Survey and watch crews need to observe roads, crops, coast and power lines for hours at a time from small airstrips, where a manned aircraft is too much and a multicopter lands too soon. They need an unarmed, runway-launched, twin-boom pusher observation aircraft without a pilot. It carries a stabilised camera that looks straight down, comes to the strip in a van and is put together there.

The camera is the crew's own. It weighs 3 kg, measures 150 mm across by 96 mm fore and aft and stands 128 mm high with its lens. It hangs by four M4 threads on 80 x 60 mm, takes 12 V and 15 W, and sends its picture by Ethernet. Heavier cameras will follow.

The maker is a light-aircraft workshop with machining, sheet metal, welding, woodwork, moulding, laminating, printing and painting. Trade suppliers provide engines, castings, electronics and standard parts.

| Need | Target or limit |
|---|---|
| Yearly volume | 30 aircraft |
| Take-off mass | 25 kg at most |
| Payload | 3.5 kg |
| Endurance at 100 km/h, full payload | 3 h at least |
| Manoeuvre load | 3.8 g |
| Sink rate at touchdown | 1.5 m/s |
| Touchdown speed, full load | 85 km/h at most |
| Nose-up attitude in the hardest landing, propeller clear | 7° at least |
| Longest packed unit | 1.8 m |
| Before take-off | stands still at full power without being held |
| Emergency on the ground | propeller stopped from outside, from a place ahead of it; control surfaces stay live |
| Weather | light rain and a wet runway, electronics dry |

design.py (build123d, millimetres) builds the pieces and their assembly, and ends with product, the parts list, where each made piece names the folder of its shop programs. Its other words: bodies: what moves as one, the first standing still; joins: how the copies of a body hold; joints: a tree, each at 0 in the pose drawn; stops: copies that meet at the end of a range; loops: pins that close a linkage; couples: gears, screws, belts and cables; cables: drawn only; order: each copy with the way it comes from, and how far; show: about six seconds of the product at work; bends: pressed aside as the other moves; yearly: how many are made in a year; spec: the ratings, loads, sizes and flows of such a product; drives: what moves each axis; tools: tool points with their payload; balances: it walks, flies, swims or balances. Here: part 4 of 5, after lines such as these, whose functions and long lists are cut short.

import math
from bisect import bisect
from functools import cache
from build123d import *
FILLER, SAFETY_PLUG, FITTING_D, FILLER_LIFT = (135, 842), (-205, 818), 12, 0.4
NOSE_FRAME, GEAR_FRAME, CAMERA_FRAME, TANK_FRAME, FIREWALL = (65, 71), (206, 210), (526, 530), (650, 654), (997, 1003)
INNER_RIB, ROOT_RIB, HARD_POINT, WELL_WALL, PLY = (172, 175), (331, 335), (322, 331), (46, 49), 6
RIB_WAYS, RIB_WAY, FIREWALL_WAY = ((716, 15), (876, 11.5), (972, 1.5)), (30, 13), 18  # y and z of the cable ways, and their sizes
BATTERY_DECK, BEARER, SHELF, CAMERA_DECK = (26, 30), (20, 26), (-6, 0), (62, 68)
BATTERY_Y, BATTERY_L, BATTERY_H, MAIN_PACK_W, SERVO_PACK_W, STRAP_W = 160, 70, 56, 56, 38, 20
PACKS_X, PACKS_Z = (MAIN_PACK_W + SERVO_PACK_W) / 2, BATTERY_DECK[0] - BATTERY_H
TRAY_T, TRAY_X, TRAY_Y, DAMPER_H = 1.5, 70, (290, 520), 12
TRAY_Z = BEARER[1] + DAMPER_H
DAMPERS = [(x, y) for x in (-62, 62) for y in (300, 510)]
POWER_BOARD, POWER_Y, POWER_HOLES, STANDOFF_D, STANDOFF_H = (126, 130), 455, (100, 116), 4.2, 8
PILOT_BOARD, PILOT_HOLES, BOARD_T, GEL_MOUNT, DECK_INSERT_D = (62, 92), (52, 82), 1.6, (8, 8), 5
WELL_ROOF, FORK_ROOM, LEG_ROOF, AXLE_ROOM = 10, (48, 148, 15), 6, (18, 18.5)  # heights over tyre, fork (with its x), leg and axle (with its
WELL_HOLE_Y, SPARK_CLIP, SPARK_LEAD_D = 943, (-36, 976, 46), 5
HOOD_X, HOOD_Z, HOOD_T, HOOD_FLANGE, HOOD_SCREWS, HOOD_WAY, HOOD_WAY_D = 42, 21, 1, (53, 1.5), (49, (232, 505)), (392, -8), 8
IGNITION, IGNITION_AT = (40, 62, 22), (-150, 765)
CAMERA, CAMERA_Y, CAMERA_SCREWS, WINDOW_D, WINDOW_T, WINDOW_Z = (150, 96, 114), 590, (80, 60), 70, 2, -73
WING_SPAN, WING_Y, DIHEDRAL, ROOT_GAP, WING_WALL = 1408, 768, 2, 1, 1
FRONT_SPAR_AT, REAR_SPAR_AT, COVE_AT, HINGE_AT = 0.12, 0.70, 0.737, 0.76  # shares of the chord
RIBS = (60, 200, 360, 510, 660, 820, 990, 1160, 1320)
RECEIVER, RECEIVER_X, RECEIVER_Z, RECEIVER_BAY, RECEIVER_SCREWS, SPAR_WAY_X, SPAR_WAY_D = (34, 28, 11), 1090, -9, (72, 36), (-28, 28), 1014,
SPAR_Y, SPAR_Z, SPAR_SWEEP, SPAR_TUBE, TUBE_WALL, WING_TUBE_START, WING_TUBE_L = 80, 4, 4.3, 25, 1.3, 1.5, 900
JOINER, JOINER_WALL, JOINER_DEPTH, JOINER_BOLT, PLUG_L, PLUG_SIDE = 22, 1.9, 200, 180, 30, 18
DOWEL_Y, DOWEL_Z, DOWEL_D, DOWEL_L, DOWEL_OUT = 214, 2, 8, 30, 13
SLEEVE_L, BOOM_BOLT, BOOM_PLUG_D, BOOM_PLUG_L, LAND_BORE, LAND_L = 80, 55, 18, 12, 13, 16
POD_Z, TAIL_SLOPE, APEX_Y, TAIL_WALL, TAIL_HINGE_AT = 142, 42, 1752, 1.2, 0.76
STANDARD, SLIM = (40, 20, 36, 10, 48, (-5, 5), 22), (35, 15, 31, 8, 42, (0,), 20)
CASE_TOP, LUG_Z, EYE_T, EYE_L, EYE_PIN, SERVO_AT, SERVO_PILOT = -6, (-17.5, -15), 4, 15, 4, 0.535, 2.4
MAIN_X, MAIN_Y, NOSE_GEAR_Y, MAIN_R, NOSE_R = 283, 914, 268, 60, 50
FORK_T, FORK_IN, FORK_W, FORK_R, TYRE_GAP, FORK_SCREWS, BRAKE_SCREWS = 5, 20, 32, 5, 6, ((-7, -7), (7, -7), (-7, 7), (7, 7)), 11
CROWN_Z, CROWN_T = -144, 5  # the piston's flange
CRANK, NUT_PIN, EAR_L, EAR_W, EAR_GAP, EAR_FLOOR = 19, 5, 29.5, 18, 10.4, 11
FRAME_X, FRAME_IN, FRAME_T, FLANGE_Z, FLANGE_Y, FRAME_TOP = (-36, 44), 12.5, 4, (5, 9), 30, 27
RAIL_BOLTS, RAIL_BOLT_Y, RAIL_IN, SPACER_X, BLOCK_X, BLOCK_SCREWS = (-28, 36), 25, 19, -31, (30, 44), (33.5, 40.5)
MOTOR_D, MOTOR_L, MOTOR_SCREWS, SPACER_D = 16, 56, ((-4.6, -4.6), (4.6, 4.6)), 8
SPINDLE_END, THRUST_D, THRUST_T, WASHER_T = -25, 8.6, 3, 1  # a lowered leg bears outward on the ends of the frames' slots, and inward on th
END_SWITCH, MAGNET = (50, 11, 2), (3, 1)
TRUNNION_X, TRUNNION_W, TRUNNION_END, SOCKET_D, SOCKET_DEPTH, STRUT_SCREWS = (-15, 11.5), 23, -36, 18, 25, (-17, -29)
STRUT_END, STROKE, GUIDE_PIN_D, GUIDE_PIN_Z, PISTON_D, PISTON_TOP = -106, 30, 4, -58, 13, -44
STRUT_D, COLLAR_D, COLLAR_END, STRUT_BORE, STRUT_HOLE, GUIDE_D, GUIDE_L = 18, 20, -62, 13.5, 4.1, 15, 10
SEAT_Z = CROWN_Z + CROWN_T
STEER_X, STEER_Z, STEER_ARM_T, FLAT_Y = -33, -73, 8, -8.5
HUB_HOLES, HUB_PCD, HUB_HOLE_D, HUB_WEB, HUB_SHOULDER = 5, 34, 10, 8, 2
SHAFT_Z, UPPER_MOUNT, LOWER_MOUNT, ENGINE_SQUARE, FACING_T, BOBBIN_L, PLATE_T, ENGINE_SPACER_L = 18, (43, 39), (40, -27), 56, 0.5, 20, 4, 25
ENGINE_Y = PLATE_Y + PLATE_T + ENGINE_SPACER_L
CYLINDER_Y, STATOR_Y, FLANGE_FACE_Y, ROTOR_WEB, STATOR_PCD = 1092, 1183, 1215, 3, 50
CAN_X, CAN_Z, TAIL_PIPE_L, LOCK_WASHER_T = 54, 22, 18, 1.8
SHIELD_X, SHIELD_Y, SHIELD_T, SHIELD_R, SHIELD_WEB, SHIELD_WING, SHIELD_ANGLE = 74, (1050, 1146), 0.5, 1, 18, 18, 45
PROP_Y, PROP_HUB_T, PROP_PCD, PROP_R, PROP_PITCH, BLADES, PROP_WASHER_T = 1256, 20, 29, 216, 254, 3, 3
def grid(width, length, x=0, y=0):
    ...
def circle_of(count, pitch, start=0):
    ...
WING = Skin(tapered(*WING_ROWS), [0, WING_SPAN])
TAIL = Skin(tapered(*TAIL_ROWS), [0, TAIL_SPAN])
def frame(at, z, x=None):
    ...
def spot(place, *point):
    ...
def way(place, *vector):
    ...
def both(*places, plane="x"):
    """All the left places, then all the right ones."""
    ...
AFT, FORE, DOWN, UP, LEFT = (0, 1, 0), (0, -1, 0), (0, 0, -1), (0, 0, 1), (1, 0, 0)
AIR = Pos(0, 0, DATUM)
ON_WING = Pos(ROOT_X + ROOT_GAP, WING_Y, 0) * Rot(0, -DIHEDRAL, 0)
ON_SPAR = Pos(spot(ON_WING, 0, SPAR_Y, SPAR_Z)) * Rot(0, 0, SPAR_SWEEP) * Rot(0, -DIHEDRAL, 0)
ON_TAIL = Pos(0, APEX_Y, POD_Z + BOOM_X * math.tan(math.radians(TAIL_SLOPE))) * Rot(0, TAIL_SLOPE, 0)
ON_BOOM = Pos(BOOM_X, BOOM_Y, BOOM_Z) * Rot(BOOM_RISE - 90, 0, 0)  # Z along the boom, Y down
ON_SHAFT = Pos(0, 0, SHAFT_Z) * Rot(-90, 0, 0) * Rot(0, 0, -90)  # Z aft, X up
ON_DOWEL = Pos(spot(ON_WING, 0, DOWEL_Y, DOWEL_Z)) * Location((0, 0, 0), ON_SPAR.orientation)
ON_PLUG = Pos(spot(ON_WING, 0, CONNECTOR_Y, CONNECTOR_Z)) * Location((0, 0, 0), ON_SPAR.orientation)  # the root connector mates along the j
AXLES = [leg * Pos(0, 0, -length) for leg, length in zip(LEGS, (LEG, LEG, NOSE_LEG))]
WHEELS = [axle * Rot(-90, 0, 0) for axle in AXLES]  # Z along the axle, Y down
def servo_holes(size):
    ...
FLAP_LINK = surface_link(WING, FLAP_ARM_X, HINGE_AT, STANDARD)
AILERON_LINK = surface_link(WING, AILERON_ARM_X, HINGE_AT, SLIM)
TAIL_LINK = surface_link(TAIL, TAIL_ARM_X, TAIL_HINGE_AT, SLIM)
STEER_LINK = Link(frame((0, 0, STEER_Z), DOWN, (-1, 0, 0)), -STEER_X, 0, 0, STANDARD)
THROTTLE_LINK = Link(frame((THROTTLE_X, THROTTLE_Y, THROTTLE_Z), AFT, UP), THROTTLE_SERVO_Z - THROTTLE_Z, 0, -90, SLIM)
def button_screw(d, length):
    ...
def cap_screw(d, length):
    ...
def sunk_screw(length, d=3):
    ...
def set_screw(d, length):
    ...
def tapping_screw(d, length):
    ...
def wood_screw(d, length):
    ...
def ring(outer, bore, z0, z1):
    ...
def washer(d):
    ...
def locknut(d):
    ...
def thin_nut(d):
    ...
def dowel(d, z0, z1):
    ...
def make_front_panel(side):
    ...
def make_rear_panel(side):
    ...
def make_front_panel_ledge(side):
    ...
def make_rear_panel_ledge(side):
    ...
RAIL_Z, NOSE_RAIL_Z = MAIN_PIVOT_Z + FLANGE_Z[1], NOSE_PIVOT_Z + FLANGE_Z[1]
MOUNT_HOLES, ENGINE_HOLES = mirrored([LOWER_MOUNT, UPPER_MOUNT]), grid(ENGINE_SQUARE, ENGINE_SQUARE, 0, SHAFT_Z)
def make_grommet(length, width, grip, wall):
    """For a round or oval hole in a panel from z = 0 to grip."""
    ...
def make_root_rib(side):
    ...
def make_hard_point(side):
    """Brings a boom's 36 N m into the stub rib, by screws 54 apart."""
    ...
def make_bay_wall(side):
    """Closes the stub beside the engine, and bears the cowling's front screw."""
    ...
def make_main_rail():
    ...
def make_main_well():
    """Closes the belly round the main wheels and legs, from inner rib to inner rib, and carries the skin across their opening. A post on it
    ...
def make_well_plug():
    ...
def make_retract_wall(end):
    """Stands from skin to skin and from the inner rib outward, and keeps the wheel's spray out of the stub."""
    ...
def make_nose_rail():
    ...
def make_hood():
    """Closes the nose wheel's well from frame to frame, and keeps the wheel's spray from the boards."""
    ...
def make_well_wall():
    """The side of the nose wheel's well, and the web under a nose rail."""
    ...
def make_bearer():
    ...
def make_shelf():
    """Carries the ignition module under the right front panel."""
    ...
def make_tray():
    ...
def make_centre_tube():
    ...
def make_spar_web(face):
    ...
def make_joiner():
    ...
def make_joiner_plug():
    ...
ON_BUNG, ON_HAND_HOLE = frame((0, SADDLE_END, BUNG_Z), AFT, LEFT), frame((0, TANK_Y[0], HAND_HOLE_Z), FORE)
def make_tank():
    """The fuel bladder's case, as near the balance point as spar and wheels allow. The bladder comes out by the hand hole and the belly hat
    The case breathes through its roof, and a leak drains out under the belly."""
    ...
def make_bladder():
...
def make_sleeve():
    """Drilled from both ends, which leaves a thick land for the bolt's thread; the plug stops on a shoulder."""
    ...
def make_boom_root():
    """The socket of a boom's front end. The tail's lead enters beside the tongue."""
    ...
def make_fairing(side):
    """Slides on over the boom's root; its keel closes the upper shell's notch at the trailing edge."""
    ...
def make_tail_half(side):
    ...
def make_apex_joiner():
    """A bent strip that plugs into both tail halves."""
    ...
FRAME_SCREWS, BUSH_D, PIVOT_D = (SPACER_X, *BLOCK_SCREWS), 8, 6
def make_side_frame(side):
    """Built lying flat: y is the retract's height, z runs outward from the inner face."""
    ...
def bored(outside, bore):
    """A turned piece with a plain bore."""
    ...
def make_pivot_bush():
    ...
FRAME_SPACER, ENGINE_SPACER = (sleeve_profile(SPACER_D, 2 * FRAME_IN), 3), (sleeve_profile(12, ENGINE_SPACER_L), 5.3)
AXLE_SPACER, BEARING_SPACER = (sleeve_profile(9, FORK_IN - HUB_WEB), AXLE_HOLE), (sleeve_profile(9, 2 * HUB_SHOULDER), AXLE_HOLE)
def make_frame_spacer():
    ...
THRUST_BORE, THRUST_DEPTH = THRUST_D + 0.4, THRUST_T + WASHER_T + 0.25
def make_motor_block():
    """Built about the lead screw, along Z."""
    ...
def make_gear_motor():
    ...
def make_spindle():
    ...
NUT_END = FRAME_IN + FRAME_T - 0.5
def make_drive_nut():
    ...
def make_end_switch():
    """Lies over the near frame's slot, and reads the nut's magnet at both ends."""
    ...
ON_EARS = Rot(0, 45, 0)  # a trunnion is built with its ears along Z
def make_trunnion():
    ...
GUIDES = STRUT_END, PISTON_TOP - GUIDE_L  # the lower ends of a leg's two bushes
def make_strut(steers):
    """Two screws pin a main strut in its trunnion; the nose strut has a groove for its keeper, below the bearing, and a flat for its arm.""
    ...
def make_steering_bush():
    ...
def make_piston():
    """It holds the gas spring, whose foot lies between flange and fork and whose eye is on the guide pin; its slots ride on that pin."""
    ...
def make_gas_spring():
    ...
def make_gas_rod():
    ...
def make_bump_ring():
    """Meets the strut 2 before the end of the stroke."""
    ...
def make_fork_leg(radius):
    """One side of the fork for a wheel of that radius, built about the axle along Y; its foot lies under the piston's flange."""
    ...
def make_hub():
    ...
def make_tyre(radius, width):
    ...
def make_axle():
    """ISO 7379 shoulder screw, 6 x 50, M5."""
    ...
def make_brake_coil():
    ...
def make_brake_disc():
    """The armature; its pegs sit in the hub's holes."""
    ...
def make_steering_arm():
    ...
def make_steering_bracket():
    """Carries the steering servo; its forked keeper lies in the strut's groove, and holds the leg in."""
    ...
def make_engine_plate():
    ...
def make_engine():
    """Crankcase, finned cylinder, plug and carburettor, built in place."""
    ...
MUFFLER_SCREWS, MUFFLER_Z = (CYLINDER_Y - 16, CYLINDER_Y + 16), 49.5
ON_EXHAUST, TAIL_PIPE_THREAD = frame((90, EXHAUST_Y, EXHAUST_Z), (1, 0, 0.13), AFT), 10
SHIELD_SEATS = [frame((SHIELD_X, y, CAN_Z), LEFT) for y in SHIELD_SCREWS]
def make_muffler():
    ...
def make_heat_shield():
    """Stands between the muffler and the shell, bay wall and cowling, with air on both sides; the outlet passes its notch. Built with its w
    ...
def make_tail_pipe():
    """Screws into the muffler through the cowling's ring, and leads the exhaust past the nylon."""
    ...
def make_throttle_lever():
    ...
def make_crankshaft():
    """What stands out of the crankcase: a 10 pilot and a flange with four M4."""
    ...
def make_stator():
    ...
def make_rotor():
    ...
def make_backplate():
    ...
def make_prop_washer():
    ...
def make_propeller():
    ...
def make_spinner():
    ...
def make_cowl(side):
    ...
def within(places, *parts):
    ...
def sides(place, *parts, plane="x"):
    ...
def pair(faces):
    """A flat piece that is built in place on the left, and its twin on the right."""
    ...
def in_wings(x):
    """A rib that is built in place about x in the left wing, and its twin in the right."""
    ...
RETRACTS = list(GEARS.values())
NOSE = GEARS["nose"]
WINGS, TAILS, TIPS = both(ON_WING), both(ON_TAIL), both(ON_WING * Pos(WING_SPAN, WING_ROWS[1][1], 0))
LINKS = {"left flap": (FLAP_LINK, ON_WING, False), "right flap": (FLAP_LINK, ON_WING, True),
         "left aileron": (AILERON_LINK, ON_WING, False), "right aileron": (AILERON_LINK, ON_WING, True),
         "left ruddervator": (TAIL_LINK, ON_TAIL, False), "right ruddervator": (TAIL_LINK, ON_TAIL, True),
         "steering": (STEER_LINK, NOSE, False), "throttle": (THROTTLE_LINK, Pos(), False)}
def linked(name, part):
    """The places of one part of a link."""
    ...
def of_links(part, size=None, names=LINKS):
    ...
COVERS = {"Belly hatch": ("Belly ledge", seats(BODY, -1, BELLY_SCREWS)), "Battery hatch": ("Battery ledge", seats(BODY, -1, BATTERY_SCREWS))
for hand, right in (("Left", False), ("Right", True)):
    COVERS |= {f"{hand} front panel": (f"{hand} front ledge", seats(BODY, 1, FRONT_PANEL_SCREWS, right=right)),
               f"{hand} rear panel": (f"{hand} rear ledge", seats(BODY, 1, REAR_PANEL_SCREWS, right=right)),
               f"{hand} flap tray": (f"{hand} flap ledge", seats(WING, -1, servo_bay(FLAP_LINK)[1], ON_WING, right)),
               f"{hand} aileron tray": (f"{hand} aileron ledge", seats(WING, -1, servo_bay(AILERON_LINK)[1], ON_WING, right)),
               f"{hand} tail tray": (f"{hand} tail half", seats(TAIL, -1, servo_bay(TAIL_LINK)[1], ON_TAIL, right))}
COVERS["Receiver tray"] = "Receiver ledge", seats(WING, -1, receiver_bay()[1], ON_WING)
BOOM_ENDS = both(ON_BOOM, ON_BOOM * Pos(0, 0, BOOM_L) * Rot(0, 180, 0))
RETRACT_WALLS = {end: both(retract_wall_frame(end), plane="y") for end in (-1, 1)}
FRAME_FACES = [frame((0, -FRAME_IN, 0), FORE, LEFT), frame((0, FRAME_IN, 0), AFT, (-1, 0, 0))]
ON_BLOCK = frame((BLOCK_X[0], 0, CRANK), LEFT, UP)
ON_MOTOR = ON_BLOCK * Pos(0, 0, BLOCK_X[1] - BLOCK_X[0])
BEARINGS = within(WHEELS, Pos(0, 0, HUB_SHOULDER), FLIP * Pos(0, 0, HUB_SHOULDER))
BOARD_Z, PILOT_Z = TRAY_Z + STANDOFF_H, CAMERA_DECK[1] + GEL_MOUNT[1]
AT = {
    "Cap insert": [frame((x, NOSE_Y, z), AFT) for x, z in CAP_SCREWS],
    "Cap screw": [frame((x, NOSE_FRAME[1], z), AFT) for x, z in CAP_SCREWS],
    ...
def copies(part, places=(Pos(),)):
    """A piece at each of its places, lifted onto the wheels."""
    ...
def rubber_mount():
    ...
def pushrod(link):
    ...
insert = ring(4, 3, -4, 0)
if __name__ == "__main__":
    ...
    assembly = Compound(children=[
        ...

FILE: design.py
        AIR * make_root_rib(1),  # Left stub rib-1
        AIR * make_root_rib(-1),  # Right stub rib-1
        AIR * make_hard_point(1),  # Left hard point-1
        AIR * make_hard_point(-1),  # Right hard point-1
        *copies(make_boom_root(), both(ON_BOOM, plane="y")),  # Boom root
        *copies(make_main_rail(), AT["Main rail"]),  # Main rail
        *copies(make_nose_rail(), both(Pos(0, 0, NOSE_RAIL_Z + PLY / 2), plane="z")),  # Nose rail
        *copies(make_bearer(), both(Pos(DAMPERS[-1][0], 0, 0))),  # Tray bearer
        *copies(make_well_wall(), pair(WELL_WALL)),  # Well wall
        AIR * make_hood(),  # Well hood-1
        AIR * frame((HOOD_X, *HOOD_WAY), LEFT) * make_grommet(HOOD_WAY_D, HOOD_WAY_D, HOOD_T, 2),  # Hood grommet-1
        AIR * make_main_well(),  # Main well-1
        AIR * Pos(0, WELL_HOLE_Y, WELL_ROOF) * make_well_plug(),  # Well plug-1
        *copies(make_retract_wall(-1), RETRACT_WALLS[-1]),  # Front retract wall
        *copies(make_retract_wall(1), RETRACT_WALLS[1]),  # Rear retract wall
        AIR * make_shelf(),  # Shelf-1
        *copies(make_grommet(*RIB_WAY, INNER_RIB[1] - INNER_RIB[0], 1), AT["Rib grommet"]),  # Rib grommet
        *copies(make_grommet(FIREWALL_WAY, FIREWALL_WAY, FIREWALL[1] - FIREWALL[0] + FACING_T, 2), AT["Firewall grommet"]),  # Firewall grommet
        *copies(make_centre_tube(), both(ON_SPAR, plane="y")),  # Centre tube
        AIR * make_spar_web(-1),  # Front spar web-1
        AIR * make_spar_web(1),  # Rear spar web-1
        *copies(make_joiner(), both(ON_SPAR, plane="y")),  # Wing joiner
        *copies(make_joiner_plug(), both(ON_SPAR * Pos(JOINER_BOLT, 0, 0))),  # Joiner plug
        *copies(make_connector(), both(ON_PLUG * Pos(-ROOT_GAP / 4, 0, 0), plane="y")),  # Wing socket

        AIR * make_tank(),  # Fuel tank-1
        AIR * make_bladder(),  # Fuel bladder-1
        AIR * ON_HAND_HOLE * make_hand_hole_plug(),  # Hand hole plug-1
        AIR * ON_BUNG * make_bung(),  # Tank bung-1
        AIR * Pos(MAIN_PACK_W / 2 - PACKS_X, BATTERY_Y, PACKS_Z) * make_box(MAIN_PACK_W, BATTERY_L, BATTERY_H),  # Main battery-1
        AIR * Pos(PACKS_X - SERVO_PACK_W / 2, BATTERY_Y, PACKS_Z) * make_box(SERVO_PACK_W, BATTERY_L, BATTERY_H),  # Servo battery-1
        AIR * Pos(0, BATTERY_Y, 0) * make_strap(),  # Battery strap-1
        AIR * Pos(0, 0, TRAY_Z) * make_tray(),  # Avionics tray-1
        *copies(make_damper(), AT["Damper"]),  # Damper
        AIR * Pos(0, POWER_Y, BOARD_Z) * make_power_board(),  # Power board-1
        AIR * Pos(0, CAMERA_Y, PILOT_Z) * make_flight_controller(),  # Flight controller-1
        AIR * Pos(-32, 345, TRAY_Z + TRAY_T) * make_box(34, 60, 16),  # Radio-1
        AIR * Pos(22, 312, TRAY_Z + TRAY_T) * make_box(30, 22, 12),  # Air data sensor-1
        AIR * Pos(*IGNITION_AT, SHELF[1]) * make_box(*IGNITION),  # Ignition module-1
        AIR * Pos(0, CAMERA_Y, CAMERA_DECK[0]) * make_camera(),  # Camera-1

        *copies(make_wing_tube(), both(ON_SPAR, plane="y")),  # Wing tube
        *copies(make_spar("front"), sides(ON_WING, spar_frame("front"), plane="y")),  # Front spar
        *copies(make_spar("main"), sides(ON_WING, spar_frame("main"), plane="y")),  # Main spar
        *copies(make_spar("rear"), sides(ON_WING, spar_frame("rear"), plane="y")),  # Rear spar
        *copies(make_stringer("Upper"), sides(ON_WING, stringer_line("Upper")[0], plane="y")),  # Upper stringer
        *copies(make_stringer("Inner"), sides(ON_WING, stringer_line("Inner")[0], plane="y")),  # Inner stringer
        *copies(make_stringer("Middle"), sides(ON_WING, stringer_line("Middle")[0], plane="y")),  # Middle stringer
        *copies(make_stringer("Outer"), sides(ON_WING, stringer_line("Outer")[0], plane="y")),  # Outer stringer
        *copies(make_wing_root_rib(), in_wings(PLY / 2)),  # Root rib
        *copies(make_rib(1), in_wings(RIBS[0])),  # Rib A
        *copies(make_rib(2), in_wings(RIBS[1])),  # Rib B
        *copies(make_rib(3), in_wings(RIBS[2])),  # Rib C
        *copies(make_rib(4), in_wings(RIBS[3])),  # Rib D
        *copies(make_rib(5), in_wings(RIBS[4])),  # Rib E
        *copies(make_rib(6), in_wings(RIBS[5])),  # Rib F
        *copies(make_rib(7), in_wings(RIBS[6])),  # Rib G
        *copies(make_rib(8), in_wings(RIBS[7])),  # Rib H
        *copies(make_rib(9), in_wings(RIBS[8])),  # Rib I
        *copies(make_tip_rib(), in_wings(WING_SPAN - PLY / 2)),  # Tip rib
        *copies(dowel(DOWEL_D, 0, DOWEL_L), sides(ON_DOWEL, frame((-DOWEL_OUT, 0, 0), LEFT))),  # Wing dowel
        *copies(make_connector(), both(ON_PLUG * Rot(0, 0, 180), plane="y")),  # Wing plug
        *copies(make_hinge_rod(rod_length(WING, WING_ROD, HINGE_AT)), sides(ON_WING, WING.hinge_frame(WING_ROD[0], HINGE_AT), plane="y")),  # Wing hinge rod
        *copies(make_rod_guide(), sides(ON_WING, Pos(0, 0, WING.hinge(ROD_GUIDE_X[0], HINGE_AT)[0].Z), plane="z")),  # Rod guide
        *copies(make_boom(), both(ON_BOOM)),  # Boom
        *copies(make_sleeve(), BOOM_ENDS),  # Boom sleeve
        *copies(ring(BOOM_PLUG_D, 4, 0, BOOM_PLUG_L), BOOM_ENDS),  # Boom plug
        *copies(ring(BOOM_PLUG_D, 4, -BOOM_PLUG_L, 0), BOOM_ENDS),  # Boom socket
        AIR * Pos(spot(ON_TAIL)) * make_apex_joiner(),  # Apex joiner-1
        *copies(make_hinge_rod(rod_length(TAIL, TAIL_ROD, TAIL_HINGE_AT)), sides(ON_TAIL, TAIL.hinge_frame(TAIL_ROD[0], TAIL_HINGE_AT), plane="y")),  # Tail hinge rod

        AIR * make_front_panel(1),  # Left front panel-1
        AIR * make_front_panel_ledge(1),  # Left front ledge-1
        AIR * make_rear_panel(1),  # Left rear panel-1
        AIR * make_rear_panel_ledge(1),  # Left rear ledge-1
        AIR * make_bay_wall(1),  # Left bay wall-1
        AIR * make_fairing(1),  # Left boom fairing-1
        AIR * WINGS[0] * make_wing_skin(1, 1),  # Left upper skin-1
        AIR * WINGS[0] * make_wing_skin(1, -1),  # Left lower skin-1
        AIR * WINGS[0] * make_wing_tape(1),  # Left wing tape-1
        AIR * WINGS[0] * make_cuff(1),  # Left root cuff-1
        AIR * WINGS[0] * make_surface(1, 1),  # Left inner flap-1
        AIR * WINGS[0] * make_surface(2, 1),  # Left outer flap-1
        AIR * WINGS[0] * make_surface(3, 1),  # Left inner aileron-1
        AIR * WINGS[0] * make_surface(4, 1),  # Left outer aileron-1
        AIR * WINGS[0] * make_flap_tray(1),  # Left flap tray-1
        AIR * WINGS[0] * make_flap_ledge(1),  # Left flap ledge-1
        AIR * WINGS[0] * make_aileron_tray(1),  # Left aileron tray-1
        AIR * WINGS[0] * make_aileron_ledge(1),  # Left aileron ledge-1
        AIR * WINGS[0] * make_receiver_tray(),  # Receiver tray-1
        AIR * WINGS[0] * make_receiver_ledge(),  # Receiver ledge-1
        AIR * WINGS[0] * ON_RECEIVER * make_box(*RECEIVER),  # Satellite receiver-1
        AIR * TIPS[0] * make_tip_plate(1),  # Left tip plate-1
        AIR * make_tail_half(1),  # Left tail half-1
        AIR * TAILS[0] * make_ruddervator(1),  # Left ruddervator-1
        AIR * TAILS[0] * make_tail_tray(1),  # Left tail tray-1

        AIR * make_front_panel(-1),  # Right front panel-1
        AIR * make_front_panel_ledge(-1),  # Right front ledge-1
        AIR * make_rear_panel(-1),  # Right rear panel-1
        AIR * make_rear_panel_ledge(-1),  # Right rear ledge-1
        AIR * make_bay_wall(-1),  # Right bay wall-1
        AIR * make_fairing(-1),  # Right boom fairing-1
        AIR * WINGS[1] * make_wing_skin(-1, 1),  # Right upper skin-1
        AIR * WINGS[1] * make_wing_skin(-1, -1),  # Right lower skin-1
        AIR * WINGS[1] * make_wing_tape(-1),  # Right wing tape-1
        AIR * WINGS[1] * make_cuff(-1),  # Right root cuff-1
        AIR * WINGS[1] * make_surface(1, -1),  # Right inner flap-1
        AIR * WINGS[1] * make_surface(2, -1),  # Right outer flap-1
        AIR * WINGS[1] * make_surface(3, -1),  # Right inner aileron-1
        AIR * WINGS[1] * make_surface(4, -1),  # Right outer aileron-1
        AIR * WINGS[1] * make_flap_tray(-1),  # Right flap tray-1
        AIR * WINGS[1] * make_flap_ledge(-1),  # Right flap ledge-1
        AIR * WINGS[1] * make_aileron_tray(-1),  # Right aileron tray-1
        AIR * WINGS[1] * make_aileron_ledge(-1),  # Right aileron ledge-1
        AIR * TIPS[1] * make_tip_plate(-1),  # Right tip plate-1
        AIR * make_tail_half(-1),  # Right tail half-1
        AIR * TAILS[1] * make_ruddervator(-1),  # Right ruddervator-1
        AIR * TAILS[1] * make_tail_tray(-1),  # Right tail tray-1

        *copies(make_servo_case(STANDARD), of_links("case", STANDARD)),  # Standard servo
        *copies(make_servo_output(STANDARD), of_links("output", STANDARD)),  # Standard servo arm
        *copies(make_servo_case(SLIM), of_links("case", SLIM)),  # Slim servo
        *copies(make_servo_output(SLIM), of_links("output", SLIM)),  # Slim servo arm
        *copies(make_eye(), AT["Eye end"]),  # Eye end
        *copies(pushrod(FLAP_LINK), of_links("rod", names=("left flap", "right flap"))),  # Flap pushrod
        *copies(pushrod(AILERON_LINK), of_links("rod", names=("left aileron", "right aileron"))),  # Aileron pushrod
        *copies(pushrod(TAIL_LINK), of_links("rod", names=("left ruddervator", "right ruddervator"))),  # Tail pushrod
        *copies(pushrod(STEER_LINK), linked("steering", "rod")),  # Steering pushrod
        *copies(pushrod(THROTTLE_LINK), linked("throttle", "rod")),  # Throttle pushrod

        *copies(make_side_frame(1), within(RETRACTS, FRAME_FACES[0])),  # Near side frame
        *copies(make_side_frame(-1), within(RETRACTS, FRAME_FACES[1])),  # Far side frame
        *copies(make_pivot_bush(), AT["Pivot bush"]),  # Pivot bush
        *copies(make_frame_spacer(), within(RETRACTS, frame((SPACER_X, -FRAME_IN, CRANK), AFT))),  # Frame spacer
        *copies(make_motor_block(), within(RETRACTS, ON_BLOCK)),  # Motor block
        *copies(make_gear_motor(), within(RETRACTS, ON_MOTOR)),  # Retract motor
        *copies(make_spindle(), within(RETRACTS, ON_MOTOR)),  # Lead screw
        *copies(make_drive_nut(), within(RETRACTS, frame((CRANK, 0, CRANK), FORE, LEFT))),  # Drive nut

        *copies(make_trunnion(), within(RETRACTS, ON_EARS)),  # Trunnion
        *copies(dowel(PIVOT_D, 0, 32), within(RETRACTS, frame((0, -16, 0), AFT))),  # Pivot pin
        *copies(ring(THRUST_D + 0.3, 6.1, 0, WASHER_T), within(RETRACTS, ON_MOTOR * Pos(0, 0, -THRUST_DEPTH))),  # Thrust washer
        *copies(dowel(MAGNET[0], -MAGNET[1], 0), within(RETRACTS, frame((CRANK, -NUT_END, CRANK), FORE))),  # Nut magnet
        *copies(make_end_switch(), within(RETRACTS, FRAME_FACES[0] * Pos(0, CRANK, FRAME_T))),  # End switch
        *copies(make_strut(False), RETRACTS[:2]),  # Main strut
        *copies(make_strut(True), RETRACTS[2:]),  # Nose strut
        AIR * NOSE * Pos(0, 0, TRUNNION_END) * make_steering_bush(),  # Steering bush-1
        *copies(ring(GUIDE_D, PISTON_D, 0, GUIDE_L), within(RETRACTS, *(Pos(0, 0, z) for z in GUIDES))),  # Guide bush
        *copies(make_piston(), RETRACTS),  # Piston
        *copies(dowel(GUIDE_PIN_D, 0, COLLAR_D), within(RETRACTS, frame((0, -COLLAR_D / 2, GUIDE_PIN_Z), AFT))),  # Guide pin
        *copies(make_gas_spring(), RETRACTS[:2]),  # Main spring
        *copies(make_gas_rod(), RETRACTS[:2]),  # Main spring rod
        *copies(make_gas_spring(), RETRACTS[2:]),  # Nose spring
        *copies(make_gas_rod(), RETRACTS[2:]),  # Nose spring rod
        *copies(make_bump_ring(), within(RETRACTS, Pos(0, 0, SEAT_Z))),  # Bump ring
        *copies(make_fork_leg(MAIN_R), within(AXLES[:2], Pos(), Rot(0, 0, 180))),  # Main fork leg
        *copies(make_fork_leg(NOSE_R), within(AXLES[2:], Pos(), Rot(0, 0, 180))),  # Nose fork leg
        AIR * NOSE * Pos(0, 0, STEER_Z) * make_steering_arm(),  # Steering arm-1
        AIR * NOSE * make_steering_bracket(),  # Steering bracket-1
        *copies(make_hub(), WHEELS),  # Wheel hub
        *copies(make_tyre(MAIN_R, 36), WHEELS[:2]),  # Main tyre
        *copies(make_tyre(NOSE_R, 30), WHEELS[2:]),  # Nose tyre
        *copies(ring(10.2, 6, 0, 6), BEARINGS),  # Bearing inner ring
        *copies(ring(19, 10.3, 0, 6), BEARINGS),  # Bearing outer ring
        *copies(bored(*BEARING_SPACER), within(WHEELS, Pos(0, 0, -HUB_SHOULDER))),  # Bearing spacer
        *copies(bored(*AXLE_SPACER), AT["Axle spacer"]),  # Axle spacer
        *copies(make_axle(), WHEELS),  # Axle
        *copies(make_brake_coil(), WHEELS[:2]),  # Brake coil
        *copies(make_brake_disc(), WHEELS[:2]),  # Brake disc

        *copies(rubber_mount(), AT["Rubber mount"]),  # Rubber mount
        AIR * make_engine_plate(),  # Engine plate-1
        *copies(bored(*ENGINE_SPACER), AT["Engine spacer"]),  # Engine spacer
        AIR * make_engine(),  # Engine-1
        AIR * ON_SHAFT * make_crankshaft(),  # Crankshaft-1
        AIR * THROTTLE_LINK.at * make_throttle_lever(),  # Throttle lever-1
        AIR * make_muffler(),  # Muffler-1
        AIR * frame((SHIELD_X, SHIELD_Y[0], CAN_Z), LEFT, DOWN) * make_heat_shield(),  # Heat shield-1
        AIR * ON_EXHAUST * make_tail_pipe(),  # Tail pipe-1
        AIR * ON_SHAFT * make_stator(),  # Generator stator-1
        AIR * ON_SHAFT * make_rotor(),  # Generator rotor-1
        AIR * ON_SHAFT * make_backplate(),  # Spinner backplate-1
        AIR * ON_SHAFT * Pos(0, 0, PROP_Y) * make_propeller(),  # Propeller-1
        AIR * ON_SHAFT * Pos(0, 0, PROP_Y + PROP_HUB_T) * make_prop_washer(),  # Propeller washer-1
        AIR * ON_SHAFT * make_spinner(),  # Spinner-1
        AIR * make_cowl(1),  # Upper cowling-1
        AIR * make_cowl(-1),  # Lower cowling-1

        *copies(insert, AT["Cap insert"]),  # Cap insert
        *copies(insert, AT["Cover insert"]),  # Cover insert
        *copies(insert, AT["Hatch insert"]),  # Hatch insert
        *copies(insert, AT["Tank insert"]),  # Tank insert
        *copies(insert, AT["Horn insert"]),  # Horn insert
        *copies(insert, AT["Cowl insert"]),  # Cowl insert
        *copies(button_screw(3, 10), AT["Cap screw"]),  # Cap screw
        *copies(tapping_screw(2.2, 6.5), AT["Plate screw"]),  # Plate screw
        *copies(sunk_screw(8), AT["Cover screw"]),  # Cover screw
        *copies(button_screw(3, 6), AT["Hatch screw"]),  # Hatch screw
        *copies(button_screw(5, 40), AT["Web bolt"]),  # Web bolt
        *copies(locknut(5), AT["Web nut"]),  # Web nut
        *copies(button_screw(6, 25), AT["Wing bolt"]),  # Wing bolt
        *copies(button_screw(3, 8), AT["Tank screw"]),  # Tank screw
        *copies(locknut(3), AT["Damper nut"]),  # Damper nut
        *copies(button_screw(3, 6), AT["Tray screw"]),  # Tray screw
        *copies(ring(STANDOFF_D, 3, 0, STANDOFF_H), AT["Standoff"]),  # Standoff
        *copies(button_screw(3, 6), AT["Board screw"]),  # Board screw
        *copies(ring(DECK_INSERT_D, 3, -5.5, 0), AT["Deck insert"]),  # Deck insert
        *copies(make_gel_mount(), AT["Gel mount"]),  # Gel mount
        *copies(tapping_screw(2.9, 6.5), AT["Hood screw"]),  # Hood screw
        *copies(button_screw(3, 5), AT["Controller screw"]),  # Controller screw
        *copies(thin_nut(FITTING_D), AT["Panel nut"]),  # Panel nut
        *copies(thin_nut(FITTING_D), AT["Switch nut"]),  # Switch nut
        *copies(thin_nut(FITTING_D), AT["Socket nut"]),  # Socket nut
        *copies(button_screw(4, 12), AT["Camera screw"]),  # Camera screw
        *copies(wood_screw(3, 16), AT["Tip screw"]),  # Tip screw
        *copies(tapping_screw(2.9, 9.5), AT["Servo screw"]),  # Servo screw
        *copies(button_screw(3, 6), AT["Throttle screw"]),  # Throttle screw
        *copies(make_link_screw(), AT["Link screw"]),  # Link screw
        *copies(button_screw(4, 10), AT["Boom bolt"]),  # Boom bolt
        *copies(sunk_screw(12, 4), AT["Tang screw"]),  # Tang screw
        *copies(sunk_screw(25, 4), AT["Root screw"]),  # Root screw
        *copies(sunk_screw(12, 4), AT["Cheek screw"]),  # Cheek screw
        *copies(button_screw(3, 10), AT["Apex screw"]),  # Apex screw
        *copies(tapping_screw(2.2, 9.5), AT["Rod stop"]),  # Rod stop
        *copies(button_screw(3, 10), AT["Frame screw"]),  # Frame screw
        *copies(cap_screw(2, 18), AT["Motor screw"]),  # Motor screw
        *copies(button_screw(4, 8), AT["Main strut screw"]),  # Main strut screw
        *copies(button_screw(4, 10), AT["Nose strut screw"]),  # Nose strut screw
        *copies(set_screw(3, 6), AT["Set screw"]),  # Set screw
        *copies(set_screw(4, 8), AT["Pivot screw"]),  # Pivot screw
        *copies(button_screw(4, 12), AT["Rail screw"]),  # Rail screw
        *copies(cap_screw(4, 18), AT["Rail bolt"]),  # Rail bolt
        *copies(washer(4), AT["Rail washer"]),  # Rail washer
        *copies(thin_nut(3), of_links("jam_nuts")),  # Jam nut
        *copies(locknut(4), AT["Rail nut"]),  # Rail nut
        *copies(button_screw(4, 10), AT["Fork screw"]),  # Fork screw
        *copies(locknut(5), AT["Axle nut"]),  # Axle nut
        *copies(button_screw(3, 10), AT["Brake screw"]),  # Brake screw
        *copies(washer(5), AT["Firewall washer"]),  # Firewall washer
        *copies(cap_screw(5, 14), AT["Firewall screw"]),  # Firewall screw
        *copies(button_screw(5, 10), AT["Mount screw"]),  # Mount screw
        *copies(cap_screw(5, 35), AT["Engine bolt"]),  # Engine bolt
        *copies(ring(7.6, 4.4, 0, LOCK_WASHER_T), AT["Lock washer"]),  # Lock washer
        *copies(cap_screw(4, 14), AT["Muffler screw"]),  # Muffler screw
        *copies(button_screw(3, 6), AT["Shield screw"]),  # Shield screw
        *copies(cap_screw(3, 12), AT["Stator screw"]),  # Stator screw
        *copies(cap_screw(4, 70), AT["Propeller bolt"]),  # Propeller bolt
        *copies(button_screw(3, 10), AT["Spinner screw"]),  # Spinner screw
        *copies(cap_screw(3, 50), AT["Front cowl screw"]),  # Front cowl screw
        *copies(cap_screw(3, 12), AT["Rear cowl screw"]),  # Rear cowl screw
    ])


# ---------------------------------------------------------------- pieces

def made(material, finish, *names, **more):
    return {name: {"folder": name.lower().replace(" ", "_"), "material": material, "finish": finish, **more} for name in names}


def bought(what, *names, **more):
    return {name: {"bought": what, **more} for name in names}


def handed(*names):
    return [f"{hand} {name}" for hand in ("Left", "Right") for name in names]


def thread(d, start, end, male=False):
    return {"male": male, "d": d, "pitch": {2: 0.4, 3: 0.5, 4: 0.7, 5: 0.8, 6: 1, 12: 1}[d], "from": list(start), "to": list(end)}


def tapped(d, spots, z0, z1):
    return [thread(d, (x, y, z0), (x, y, z1)) for x, y in spots]


WHITE, NYLON, ALLOY, BLACK = "white paint", "light grey plastic", "aluminium", "black plastic"
RIB_NAMES, STRINGER_NAMES = [f"Rib {letter}" for letter in "ABCDEFGHI"], [f"{name} stringer" for name in STRINGERS]
SPINDLE_DRIVE = "gear motor 16 mm 12 V 10 W, 29:1, with encoder and collared M6 lead screw, 420 N, 630 N peak"
MAIN_SPRING = "oil-damped gas spring 10 x 6 with foot and eye, stroke 30, 180 N out, 540 N in, and 450 N of damping at 1.5 m/s"
NOSE_SPRING = "oil-damped gas spring 10 x 6 with foot and eye, stroke 30, 50 N out, 150 N in, and 150 N of damping at 1.5 m/s"
PETROL_ENGINE = "two-stroke petrol engine 28.5 cm3, 2.5 kW, long nose, with carburettor and Hall sensor"
STANDARD_SERVO, SLIM_SERVO = "servo 40 x 20, 8.4 V, 3.5 N m, steel gears", "servo 35 x 15, 8.4 V, 2.4 N m, steel gears"
BRAKE, GENERATOR = "electromagnetic wheel brake 12 V 8 W, 3 N m", "brushless generator with rectifier and regulator, 24 V 100 W"

PIECES = {
    **made("ABS", WHITE, "Lower shell", "Upper shell", "Top hatch", *handed("upper skin", "lower skin")),
    **made("PA12", WHITE, "Nose cap", "Belly hatch", "Battery hatch", "Upper cowling", "Lower cowling", "Spinner", "Receiver tray",
           *handed("forebody plate", "front panel", "rear panel", "boom fairing", "inner flap", "outer flap", "inner aileron", "outer aileron",
                   "flap tray", "aileron tray", "root cuff", "tip plate", "tail half", "ruddervator", "tail tray")),
    **made("PA12", NYLON, "Front hatch ledge", "Rear hatch ledge", "Belly ledge", "Battery ledge", "Fuel tank", "Well hood", "Main well", "Steering bracket", "Receiver ledge", "Rod guide",
           *handed("front ledge", "rear ledge", "bay wall", "flap ledge", "aileron ledge")),
    **made("plywood", "plywood", "Nose frame", "Gear frame", "Camera frame", "Tank frame", "Firewall", "Battery deck", "Camera deck",
           "Nose rail", "Well wall", "Front retract wall", "Rear retract wall", "Tray bearer", "Shelf", "Front spar", "Main spar", "Rear spar", "Root rib", "Tip rib", *RIB_NAMES, *STRINGER_NAMES),
    **made("acrylic", "clear", "Camera window"),
    **made("stainless steel 304", "stainless steel", "Firewall facing", "Heat shield", "Wing hinge rod", "Tail hinge rod"),
    **made("alloy steel 42CrMo4", "nickel", "Nose strut"),
    **made("alloy steel 42CrMo4", "nickel", "Piston", threads=tapped(4, FORK_SCREWS, CROWN_Z, SEAT_Z)),
    **made("aluminium 7075-T6", ALLOY, "Centre tube", "Wing tube", "Wing joiner", "Main rail", "Main strut", "Trunnion", "Spinner backplate",
           "Boom root", *handed("hard point")),
    **made("aluminium 7075-T6", WHITE, "Boom"),
    **made("aluminium 6061-T6", WHITE, "Probe tube"),
    **made("aluminium 6061-T6", ALLOY, "Probe head", "Front spar web", "Rear spar web", "Joiner plug", "Boom sleeve", "Near side frame", "Far side frame",
           "Inner rib", *handed("stub rib"), "Motor block", "Steering arm", "Wheel hub", "Bearing spacer", "Axle spacer", "Engine plate", "Engine spacer", "Propeller washer"),
    **made("aluminium 5052-H32", ALLOY, "Avionics tray", "Apex joiner", "Main fork leg", "Nose fork leg"),
    **made("phosphor bronze", "bronze", "Pivot bush", "Steering bush", "Frame spacer"),
    **made("phosphor bronze", "bronze", "Drive nut", threads=[thread(6, (-5.5, 0, 0), (5.5, 0, 0))]),
    **made("FR4", "green plastic", "Power board", "Flight controller"),

    **bought(PETROL_ENGINE, "Engine", finish=ALLOY, grams=900, threads=[
        *(thread(5, (x, ENGINE_Y, z), (x, ENGINE_Y + 10, z)) for x, z in ENGINE_HOLES),
        *(thread(4, (34, y, MUFFLER_Z), (24, y, MUFFLER_Z)) for y in MUFFLER_SCREWS),
        *(thread(3, spot(ON_SHAFT, x, y, STATOR_Y), spot(ON_SHAFT, x, y, STATOR_Y - 8)) for x, y in circle_of(3, STATOR_PCD))]),
    **bought(PETROL_ENGINE, "Crankshaft", finish="steel", grams=190, threads=tapped(4, circle_of(4, PROP_PCD, 45), FLANGE_FACE_Y, FLANGE_FACE_Y - 10)),
    **bought(PETROL_ENGINE, "Throttle lever", finish="steel", grams=10, threads=tapped(3, [(0, SLIM[-1])], 0, -3)),
    **bought("capacitor-discharge ignition module 12 V 6 W", "Ignition module", finish=ALLOY, grams=110),
    **bought("muffler for a 30 cm3 two-stroke, with two shield bosses", "Muffler", finish=ALLOY, grams=120,
             threads=[thread(12, spot(ON_EXHAUST), spot(ON_EXHAUST, 0, 0, -TAIL_PIPE_THREAD - 4)), *(thread(3, spot(seat), spot(seat, 0, 0, -7)) for seat in SHIELD_SEATS)]),
    **bought("wedge-lock washer pair M4", "Lock washer", finish="steel", material="stainless steel 316"),
    **bought("button-head screw M3 x 6 with locking ribs under its head", "Shield screw", finish="steel", material="stainless steel 304", threads=[thread(3, (0, 0, 0), (0, 0, -6), True)]),
    **bought("screw-in tail pipe 15 x 18, M12 x 1 all-metal locking thread", "Tail pipe", finish=ALLOY, grams=6, threads=[thread(12, (0, 0, 0), (0, 0, -TAIL_PIPE_THREAD), True)]),
    **bought(GENERATOR, "Generator stator", finish="copper", grams=210),
    **bought(GENERATOR, "Generator rotor", finish="blackened steel", grams=170),
    **bought("three-blade carbon pusher propeller 17 x 10", "Propeller", finish=BLACK, grams=130),
    **bought("rubber mount 20 x 20, M5 both ends", "Rubber mount", finish="black rubber", grams=16, threads=tapped(5, [(0, 0)], 0, 7) + tapped(5, [(0, 0)], BOBBIN_L, BOBBIN_L - 7)),
    **bought("tank bung 24 with fill tube, feed tube and felt pickup", "Tank bung", finish="black rubber", material="rubber NBR", grams=35),
    **bought("welded polyurethane fuel bladder 4.2 l, unvented, petrol-proof, leak-tested", "Fuel bladder", finish="yellow plastic", material="TPU", flexible=True),
    **bought("blanking plug 60", "Hand hole plug", finish="black rubber", material="rubber NBR"),
    **bought("blind grommet 60 for a 1.6 mm panel", "Well plug", finish="black rubber", material="rubber NBR"),
    **bought("glass tape 25 wide, wetted with epoxy", *handed("body tape", "wing tape"), finish="white fabric", material="fabric"),
    **bought("grommet 8 x 4 for a 1 mm panel", "Hood grommet", finish="black rubber", material="rubber NBR"),
    **bought("self-closing fuel filler valve, M12 x 1", "Fuel filler", finish=ALLOY, grams=9, threads=[thread(12, (0, 0, 0), (0, 0, -9), True)]),
    **bought("two-pole safety plug with panel socket, M12 x 1, 12 V 10 A", "Safety plug", finish="grey plastic", grams=7, threads=[thread(12, (0, 0, 0), (0, 0, -9), True)]),
    **bought("sealed toggle switch 25 A with locking lever, M12 x 1", "Master switch", finish="steel", grams=22, threads=[thread(12, (0, 0, 0), (0, 0, 10), True)]),
    **{f"{pack} charge socket": {"bought": f"capped panel socket M12 x 1, 4 A, coded {code}", "finish": "grey plastic", "grams": 7, "threads": [thread(12, (0, 0, 0), (0, 0, -9), True)]}
       for pack, code in (("Main", "A"), ("Servo", "B"))},
    **bought("keyed three-pin battery socket, 15 A", "Main pack socket", finish="yellow plastic", grams=3),
    **bought("keyed battery socket with two 25 A and two signal pins", "Servo pack socket", finish=BLACK, grams=3),
    **bought("oval grommet 30 x 13 for a 3 mm panel", "Rib grommet", finish="black rubber", material="rubber NBR"),
    **bought("grommet 18 x 14 for a 6.5 mm panel", "Firewall grommet", finish="black rubber", material="rubber FKM"),
    **bought("lithium-ion pack 11.1 V 6.6 Ah with protection board and thermistor", "Main battery", finish="blue plastic", grams=480),
    **bought("lithium-ion pack 8.4 V 6.6 Ah, 25 A, with protection board and thermistor", "Servo battery", finish="blue plastic", grams=320),
    **bought("hook-and-loop strap 20 mm", "Battery strap", finish="black fabric", material="fabric", grams=6),
    **bought("900 MHz telemetry and video radio 12 V 6 W, 12 Mbit/s, with serial and Ethernet ports", "Radio", finish=ALLOY, grams=70),
    **bought("printed antenna 900 MHz, 34 x 28, with coaxial lead", "Antenna", finish="green plastic", grams=4),
    **bought("satellite receiver with 25 mm patch antenna and compass, serial port, 5 V 0.5 W", "Satellite receiver", finish=BLACK, grams=18),
    **bought("differential pressure sensor with water trap, 5 V", "Air data sensor", finish=BLACK, grams=15),
    **bought("stabilised day and near-infrared camera 12 V 15 W, H.264 over Ethernet", "Camera", finish="dark grey paint", grams=3000, threads=tapped(4, grid(*CAMERA_SCREWS), 0, -10)),
    **bought("rubber damper 10 x 12, M3 male and female", "Damper", finish="black rubber", grams=3,
             threads=[thread(3, (0, 0, 0), (0, 0, -12), True), thread(3, (0, 0, DAMPER_H), (0, 0, DAMPER_H - 6))]),
    **bought("silicone gel mount 8 x 8, M3 male and female, 0.4 N/mm", "Gel mount", finish="blue rubber", grams=1.5,
             threads=[thread(3, (0, 0, 0), (0, 0, -5), True), thread(3, (0, 0, GEL_MOUNT[1]), (0, 0, GEL_MOUNT[1] - 4))]),
    **bought("barbed press-in insert M3 for wood, 5 x 5.5", "Deck insert", finish="brass", material="brass C360", threads=tapped(3, [(0, 0)], 0, -5.5)),
    **bought("keyed, sealed ten-pin blind-mate wing connector, 5 A a pin, socket half, contacts float 0.5", "Wing socket", finish="green plastic", grams=3),
    **bought("keyed, sealed ten-pin blind-mate wing connector, 5 A a pin, plug half", "Wing plug", finish="green plastic", grams=3),
    **bought("round three-ring jack connector 18 mm, 5 A, mates at any angle, plug half", "Boom plug", finish=BLACK, grams=4),
    **bought("round three-ring jack connector 18 mm, 5 A, mates at any angle, socket half", "Boom socket", finish=BLACK, grams=4),
    **bought(STANDARD_SERVO, "Standard servo", finish=BLACK, grams=64),
    **bought(STANDARD_SERVO, "Standard servo arm", finish=ALLOY, grams=6, threads=tapped(3, [(0, STANDARD[-1])], 0, -3)),
    **bought(SLIM_SERVO, "Slim servo", finish=BLACK, grams=38),
    **bought(SLIM_SERVO, "Slim servo arm", finish=ALLOY, grams=5, threads=tapped(3, [(0, SLIM[-1])], 0, -3)),
    **bought("button-head shoulder screw 4 x 4.2, M3", "Link screw", finish="steel", material="steel", threads=[thread(3, (0, 0, -EYE_T - 0.2), (0, 0, -8), True)]),
    **bought("nylon eye end M3, bore 4.03", "Eye end", finish=BLACK, material="PA6", threads=[thread(3, (0, EYE_L, 0), (0, 5, 0))]),
    **{f"{name} pushrod": {"bought": f"ROD M3x{link.rod_l}"} for name, link in
       (("Flap", FLAP_LINK), ("Aileron", AILERON_LINK), ("Tail", TAIL_LINK), ("Steering", STEER_LINK), ("Throttle", THROTTLE_LINK))},
    **bought(SPINDLE_DRIVE, "Retract motor", finish="steel", grams=62, threads=tapped(2, MOTOR_SCREWS, 0, 5)),
    **bought(SPINDLE_DRIVE, "Lead screw", finish="steel", grams=15, threads=[thread(6, (0, 0, -THRUST_DEPTH), (0, 0, SPINDLE_END - BLOCK_X[1]), True)]),
    **bought("PTFE-faced thrust washer 6.1 x 8.9 x 1", "Thrust washer", finish="bronze", material="phosphor bronze"),
    **bought("disc magnet 3 x 1", "Nut magnet", finish="nickel", material="steel"),
    **bought("potted Hall sensor strip, two switch points 38 apart, 3.3 V", "End switch", finish=BLACK, grams=2),
    **bought("PTFE-lined wrapped bush ISO 3547 13 x 15 x 10", "Guide bush", finish="bronze", grams=3),
    **bought(MAIN_SPRING, "Main spring", finish="blackened steel", grams=15), **bought(MAIN_SPRING, "Main spring rod", finish="chrome", grams=4),
    **bought(NOSE_SPRING, "Nose spring", finish="blackened steel", grams=15), **bought(NOSE_SPRING, "Nose spring rod", finish="chrome", grams=4),
    **bought("rubber bump ring 13 x 20 x 5", "Bump ring", finish="black rubber", material="rubber NBR"),
    **bought("foam-filled tyre 120 x 36 for a 56 rim", "Main tyre", finish="black rubber", material="rubber", grams=125),
    **bought("foam-filled tyre 100 x 30 for a 56 rim", "Nose tyre", finish="black rubber", material="rubber", grams=70),
    **bought("BEARING 626", "Bearing inner ring", "Bearing outer ring"),
    **bought("shoulder screw ISO 7379 6 x 50, M5", "Axle", finish="steel", material="steel", threads=[thread(5, (0, 0, FORK_IN + FORK_T), (0, 0, FORK_IN + FORK_T + 9.5), True)]),
    **bought(BRAKE, "Brake coil", finish="blackened steel", grams=80, threads=tapped(3, [(0, -BRAKE_SCREWS), (0, BRAKE_SCREWS)], -FORK_IN, 7 - FORK_IN)),
    **bought(BRAKE, "Brake disc", finish="steel", grams=27),

    **bought("ISO2338 8x30", "Wing dowel"), **bought("ISO8734 6x32", "Pivot pin", finish="steel", material="steel"), **bought("ISO8734 4x20", "Guide pin", finish="steel", material="steel"),
    **bought("INSERT M3x4", "Cap insert", "Cover insert", "Hatch insert", "Tank insert", "Horn insert", "Cowl insert"),
    **bought("STANDOFF M3x8", "Standoff"), **bought("ISO4026 M3x6", "Set screw"), **bought("ISO4026 M4x8", "Pivot screw"),
    **bought("ISO7089 M4", "Rail washer"), **bought("ISO7089 M5", "Firewall washer"), **bought("ISO4035 M12x1", "Panel nut", "Switch nut", "Socket nut"),
    **bought("ISO4035 M3", "Jam nut"), **bought("ISO10511 M3", "Damper nut"), **bought("ISO10511 M4", "Rail nut"), **bought("ISO7040 M5", "Web nut", "Axle nut"),
    **bought("ISO10642 M4x12", "Tang screw", "Cheek screw"), **bought("ISO10642 M4x25", "Root screw"),
    **bought("ISO10642 M3x8", "Cover screw", finish=WHITE), **bought("WOOD 3x16", "Tip screw", finish=WHITE), **bought("ISO7380 M3x6", "Hatch screw", finish=WHITE),
    **bought("TAPPING 2.2x6.5", "Plate screw"), **bought("TAPPING 2.2x9.5", "Rod stop"), **bought("TAPPING 2.9x9.5", "Servo screw"),
    **bought("ISO7380 M3x5", "Controller screw"), **bought("TAPPING 2.9x6.5", "Hood screw"),
    **bought("ISO7380 M3x6", "Tray screw", "Board screw", "Throttle screw"), **bought("ISO7380 M3x8", "Tank screw"),
    **bought("ISO7380 M3x10", "Cap screw", "Apex screw", "Frame screw", "Spinner screw", "Brake screw"),
    **bought("ISO7380 M4x8", "Main strut screw"), **bought("ISO7380 M4x10", "Boom bolt", "Nose strut screw", "Fork screw"),
    **bought("ISO7380 M4x12", "Camera screw", "Rail screw"), **bought("ISO4762 M4x18", "Rail bolt"),
    **bought("ISO7380 M5x10", "Mount screw"), **bought("ISO4762 M5x14", "Firewall screw"), **bought("ISO7380 M5x40", "Web bolt"), **bought("ISO7380 M6x25", "Wing bolt"),
    **bought("ISO4762 M2x18", "Motor screw"), **bought("ISO4762 M3x12", "Stator screw", "Rear cowl screw"), **bought("ISO4762 M3x50", "Front cowl screw"),
    **bought("ISO4762 M4x14", "Muffler screw"), **bought("ISO4762 M4x70", "Propeller bolt"), **bought("ISO4762 M5x35", "Engine bolt"),
}

# ---------------------------------------------------------------- bodies, joints and order of assembly

# Screws and nuts on cool metal threads without a nylon ring are set with threadlocker, which no join names
BODIES, JOINS, JOINTS, LOOPS, COUPLES, DRIVES, BENDS, STOPS = {"airframe": ["Lower shell-1"]}, [], [], [], [], [], [], []


def copy(name, k=0):
    return f"{name}-{k + 1}"


def several(name, first, count):
    return [copy(name, first + k) for k in range(count)]


def join(how, one, *others):
    JOINS.extend([one, other, how] for other in others)


def at(place, *point):
    return list(spot(AIR * place, *point))


def joint(name, kind, on, members, place, axis, **more):
    """A joint, and the body of the same name that it moves."""
    BODIES[name] = list(members)
    JOINTS.append({"name": name, "type": kind, "on": on, "moves": name, "at": at(place), "axis": list(axis), **more})


def put(names, source, travel, **more):
    return {"put": [names] if isinstance(names, str) else list(names), "from": list(source), "travel": travel, **more}


def fit(name, first=0, count=None, travel=25):
    """Screws, nuts and inserts, each along its own axis."""
    steps = {}
    for k in range(first, len(AT[name]) if count is None else first + count):
        steps.setdefault(tuple(round(v, 5) for v in way(AT[name][k])), []).append(copy(name, k))
    return [put(names, source, travel) for source, names in steps.items()]


def group(name, first, *steps):
    return {"group": name, "steps": [{"put": [first] if isinstance(first, str) else first}, *steps]}


def servo_of(name):
    """The copies of a link's servo: case and arm."""
    before = list(LINKS)[:list(LINKS).index(name)]
    size = LINKS[name][0].size
    kind, k = "Standard servo" if size == STANDARD else "Slim servo", len(of_links("case", size, before))
    return copy(kind, k), copy(f"{kind} arm", k), len(of_links("screws", names=before)), len(servo_holes(size))


def linkage(name, on, members, span, rated, peak, speed, rod_name):
    """The joints of a servo, its pushrod and what they move; gives the steps that fit the rod."""
    k, (case, arm, _, _), (link, _, right) = list(LINKS).index(name), servo_of(name), LINKS[name]
    pins, (eyes, nuts, screws) = linked(name, "pins"), (several(piece, 2 * k, 2) for piece in ("Eye end", "Jam nut", "Link screw"))
    axis = way(pins[0]) * (-1 if right else 1)
    joint(name, "hinge", on, [*members, screws[1]], linked(name, "at")[0], axis, range=span)
    joint(f"{name} servo", "hinge", on, [arm, screws[0]], linked(name, "output")[0], axis)
    joint(f"{name} rod", "hinge", f"{name} servo", [rod_name, *eyes, *nuts], pins[0], axis)
    LOOPS.append({"between": [f"{name} rod", name], "at": at(pins[1]), "axis": list(axis)})
    DRIVES.append({"joint": name, "by": [case, arm], "rated": rated, "peak": peak, "speed": speed})
    ends = [put(piece, -way(place, 0, 1, 0), 12) for nut, eye, place in zip(nuts, eyes, linked(name, "eyes")) for piece in (nut, eye)]
    return [group(f"{name} rod", rod_name, *ends), put(f"@{name} rod", way(pins[0]), 8), *fit("Link screw", 2 * k, 2, 9)]


def servo_steps(name, source):
    case, arm, first, count = servo_of(name)
    return [put([case, arm], source, 60), *(fit("Throttle screw", travel=12) if name == "throttle" else fit("Servo screw", first, count, 12))]


def cover_fixings(name):
    """Where a cover's screws and inserts start."""
    before = list(COVERS)[:list(COVERS).index(name)]
    return sum(len(COVERS[other][1]) for other in before), len(COVERS[name][1])


def cover_inserts(name):
    first, count = cover_fixings(name)
    join("press", copy(COVERS[name][0]), *several("Cover insert", first, count))
    return fit("Cover insert", first, count, 10)


def cover_screws(name):
    return fit("Cover screw", *cover_fixings(name), 12)


def tray_steps(name, tray, base):
    """A servo goes onto its tray on the bench, and the tray into the wing or tail from below."""
    return [group(tray, copy(tray), *servo_steps(name, way(base))), put(f"@{tray}", -way(base), 60), *cover_screws(tray)]


def horn_insert(name, surface):
    k = list(LINKS).index(name)
    join("press", surface, copy("Horn insert", k))
    return copy("Horn insert", k), fit("Horn insert", k, 1, 8)


def wing_steps(k, hand):
    base, side = WINGS[k], hand.lower()
    up, aft, out = way(base), way(base, 0, 1, 0), way(both(ON_SPAR, plane="y")[k], 1, 0, 0)
    lower, upper, tube, root, tip = copy(f"{hand} lower skin"), copy(f"{hand} upper skin"), copy("Wing tube", k), copy("Root rib", k), copy("Tip rib", k)
    ribs, spars = [copy(name, k) for name in RIB_NAMES], [copy(f"{name} spar", k) for name in ("Front", "Main", "Rear")]
    threaded = [rib for rib, x in zip(ribs, RIBS) if x < WING_TUBE_L]
    trays = [f"{hand} flap tray", f"{hand} aileron tray", *(["Receiver tray"] if k == 0 else [])]
    ledges, guide = [copy(COVERS[tray][0]) for tray in trays], copy("Rod guide", k)
    tape, cuff, stringers = copy(f"{hand} wing tape"), copy(f"{hand} root cuff"), [copy(name, k) for name in STRINGER_NAMES]
    join("glue", lower, upper, root, tip, tape, cuff, *ribs, *spars, *stringers[1:], *ledges)
    join("glue", upper, root, tip, tape, cuff, *ribs, *spars, stringers[0])
    join("glue", tube, root, spars[1], *threaded)
    join("glue", root, copy("Wing dowel", k), copy("Wing plug", k))
    join("glue", guide, ribs[-1], tip)
    steps = [put(ledges, up, 30), *(step for tray in trays for step in cover_inserts(tray)), put([*spars, *stringers[1:], tape], up, 50),
             group(f"{side} ribs", tube, *(put(rib, out, WING_TUBE_L) for rib in threaded), put(root, -out, 20)), put(f"@{side} ribs", up, 50),
             put([*ribs[len(threaded):], tip], up, 50), put([stringers[0], guide], up, 30), put(upper, up, 50), put(cuff, out, WING_SPAN + 10),
             put(copy("Wing dowel", k), -out, 30), put(copy("Wing plug", k), -out, 20)]
    if k == 0:
        join("glue", "Receiver tray-1", "Satellite receiver-1")
        steps += [group("receiver", "Receiver tray-1", put("Satellite receiver-1", up, 20)), put("@receiver", -up, 40), *cover_screws("Receiver tray")]
    rods = []
    for surface, span, rated, peak, speed in (("flap", [0, 20], 2.5, 3.5, 30), ("aileron", [-20, 15], 2, 2.4, 300)):
        name, inner, outer = f"{side} {surface}", copy(f"{hand} inner {surface}"), copy(f"{hand} outer {surface}")
        join("glue", inner, outer)
        insert, pressed = horn_insert(name, inner)
        steps += [group(name, inner, put(outer, out, 10), *pressed), put(f"@{name}", aft, 80), *tray_steps(name, f"{hand} {surface} tray", base)]
        rods += linkage(name, "airframe", [inner, outer, insert], span, rated, peak, speed, copy(f"{surface.title()} pushrod", k))
    hinge = way(both(ON_WING * WING.hinge_frame(0, HINGE_AT), plane="y")[k], 1, 0, 0)
    steps += [put(copy("Wing hinge rod", k), hinge, WING_SPAN + 10), put(copy(f"{hand} tip plate"), out, 10), *fit("Tip screw", 2 * k, 2), *rods]
    return [group(f"{side} wing", lower, *steps), put(f"@{side} wing", out, JOINER_DEPTH + 20), *fit("Wing bolt", k, 1, 30)]


def tail_steps(k, hand):
    name, half, surface, base = f"{hand.lower()} ruddervator", copy(f"{hand} tail half"), copy(f"{hand} ruddervator"), TAILS[k]
    hinge = way(both(ON_TAIL * TAIL.hinge_frame(0, TAIL_HINGE_AT), plane="y")[k], 1, 0, 0)
    join("glue", half, copy("Boom socket", 2 * k + 1))
    insert, pressed = horn_insert(name, surface)
    return group(f"{hand} tail", half, put(copy("Boom socket", 2 * k + 1), way(BOOM_ENDS[2 * k + 1]), 110), *cover_inserts(f"{hand} tail tray"),
                 put(surface, AFT, 80), *pressed, put(copy("Tail hinge rod", k), -hinge, 420), *fit("Rod stop", k, 1, 12), *tray_steps(name, f"{hand} tail tray", base),
                 *linkage(name, "airframe", [surface, insert], [-25, 25], 2, 2.4, 300, copy("Tail pushrod", k)))


def boom_steps(k):
    steps = []
    for end in (2 * k, 2 * k + 1):
        join("glue", copy("Boom sleeve", end), copy("Boom", k), copy("Boom plug", end))
        steps += [put(copy("Boom sleeve", end), -way(BOOM_ENDS[end]), 90), put(copy("Boom plug", end), -way(BOOM_ENDS[end]), 20)]
    return [group(f"boom {k + 1}", copy("Boom", k), *steps), put(f"@boom {k + 1}", way(ON_BOOM), 100), *fit("Boom bolt", 2 * k, 1, 12)]
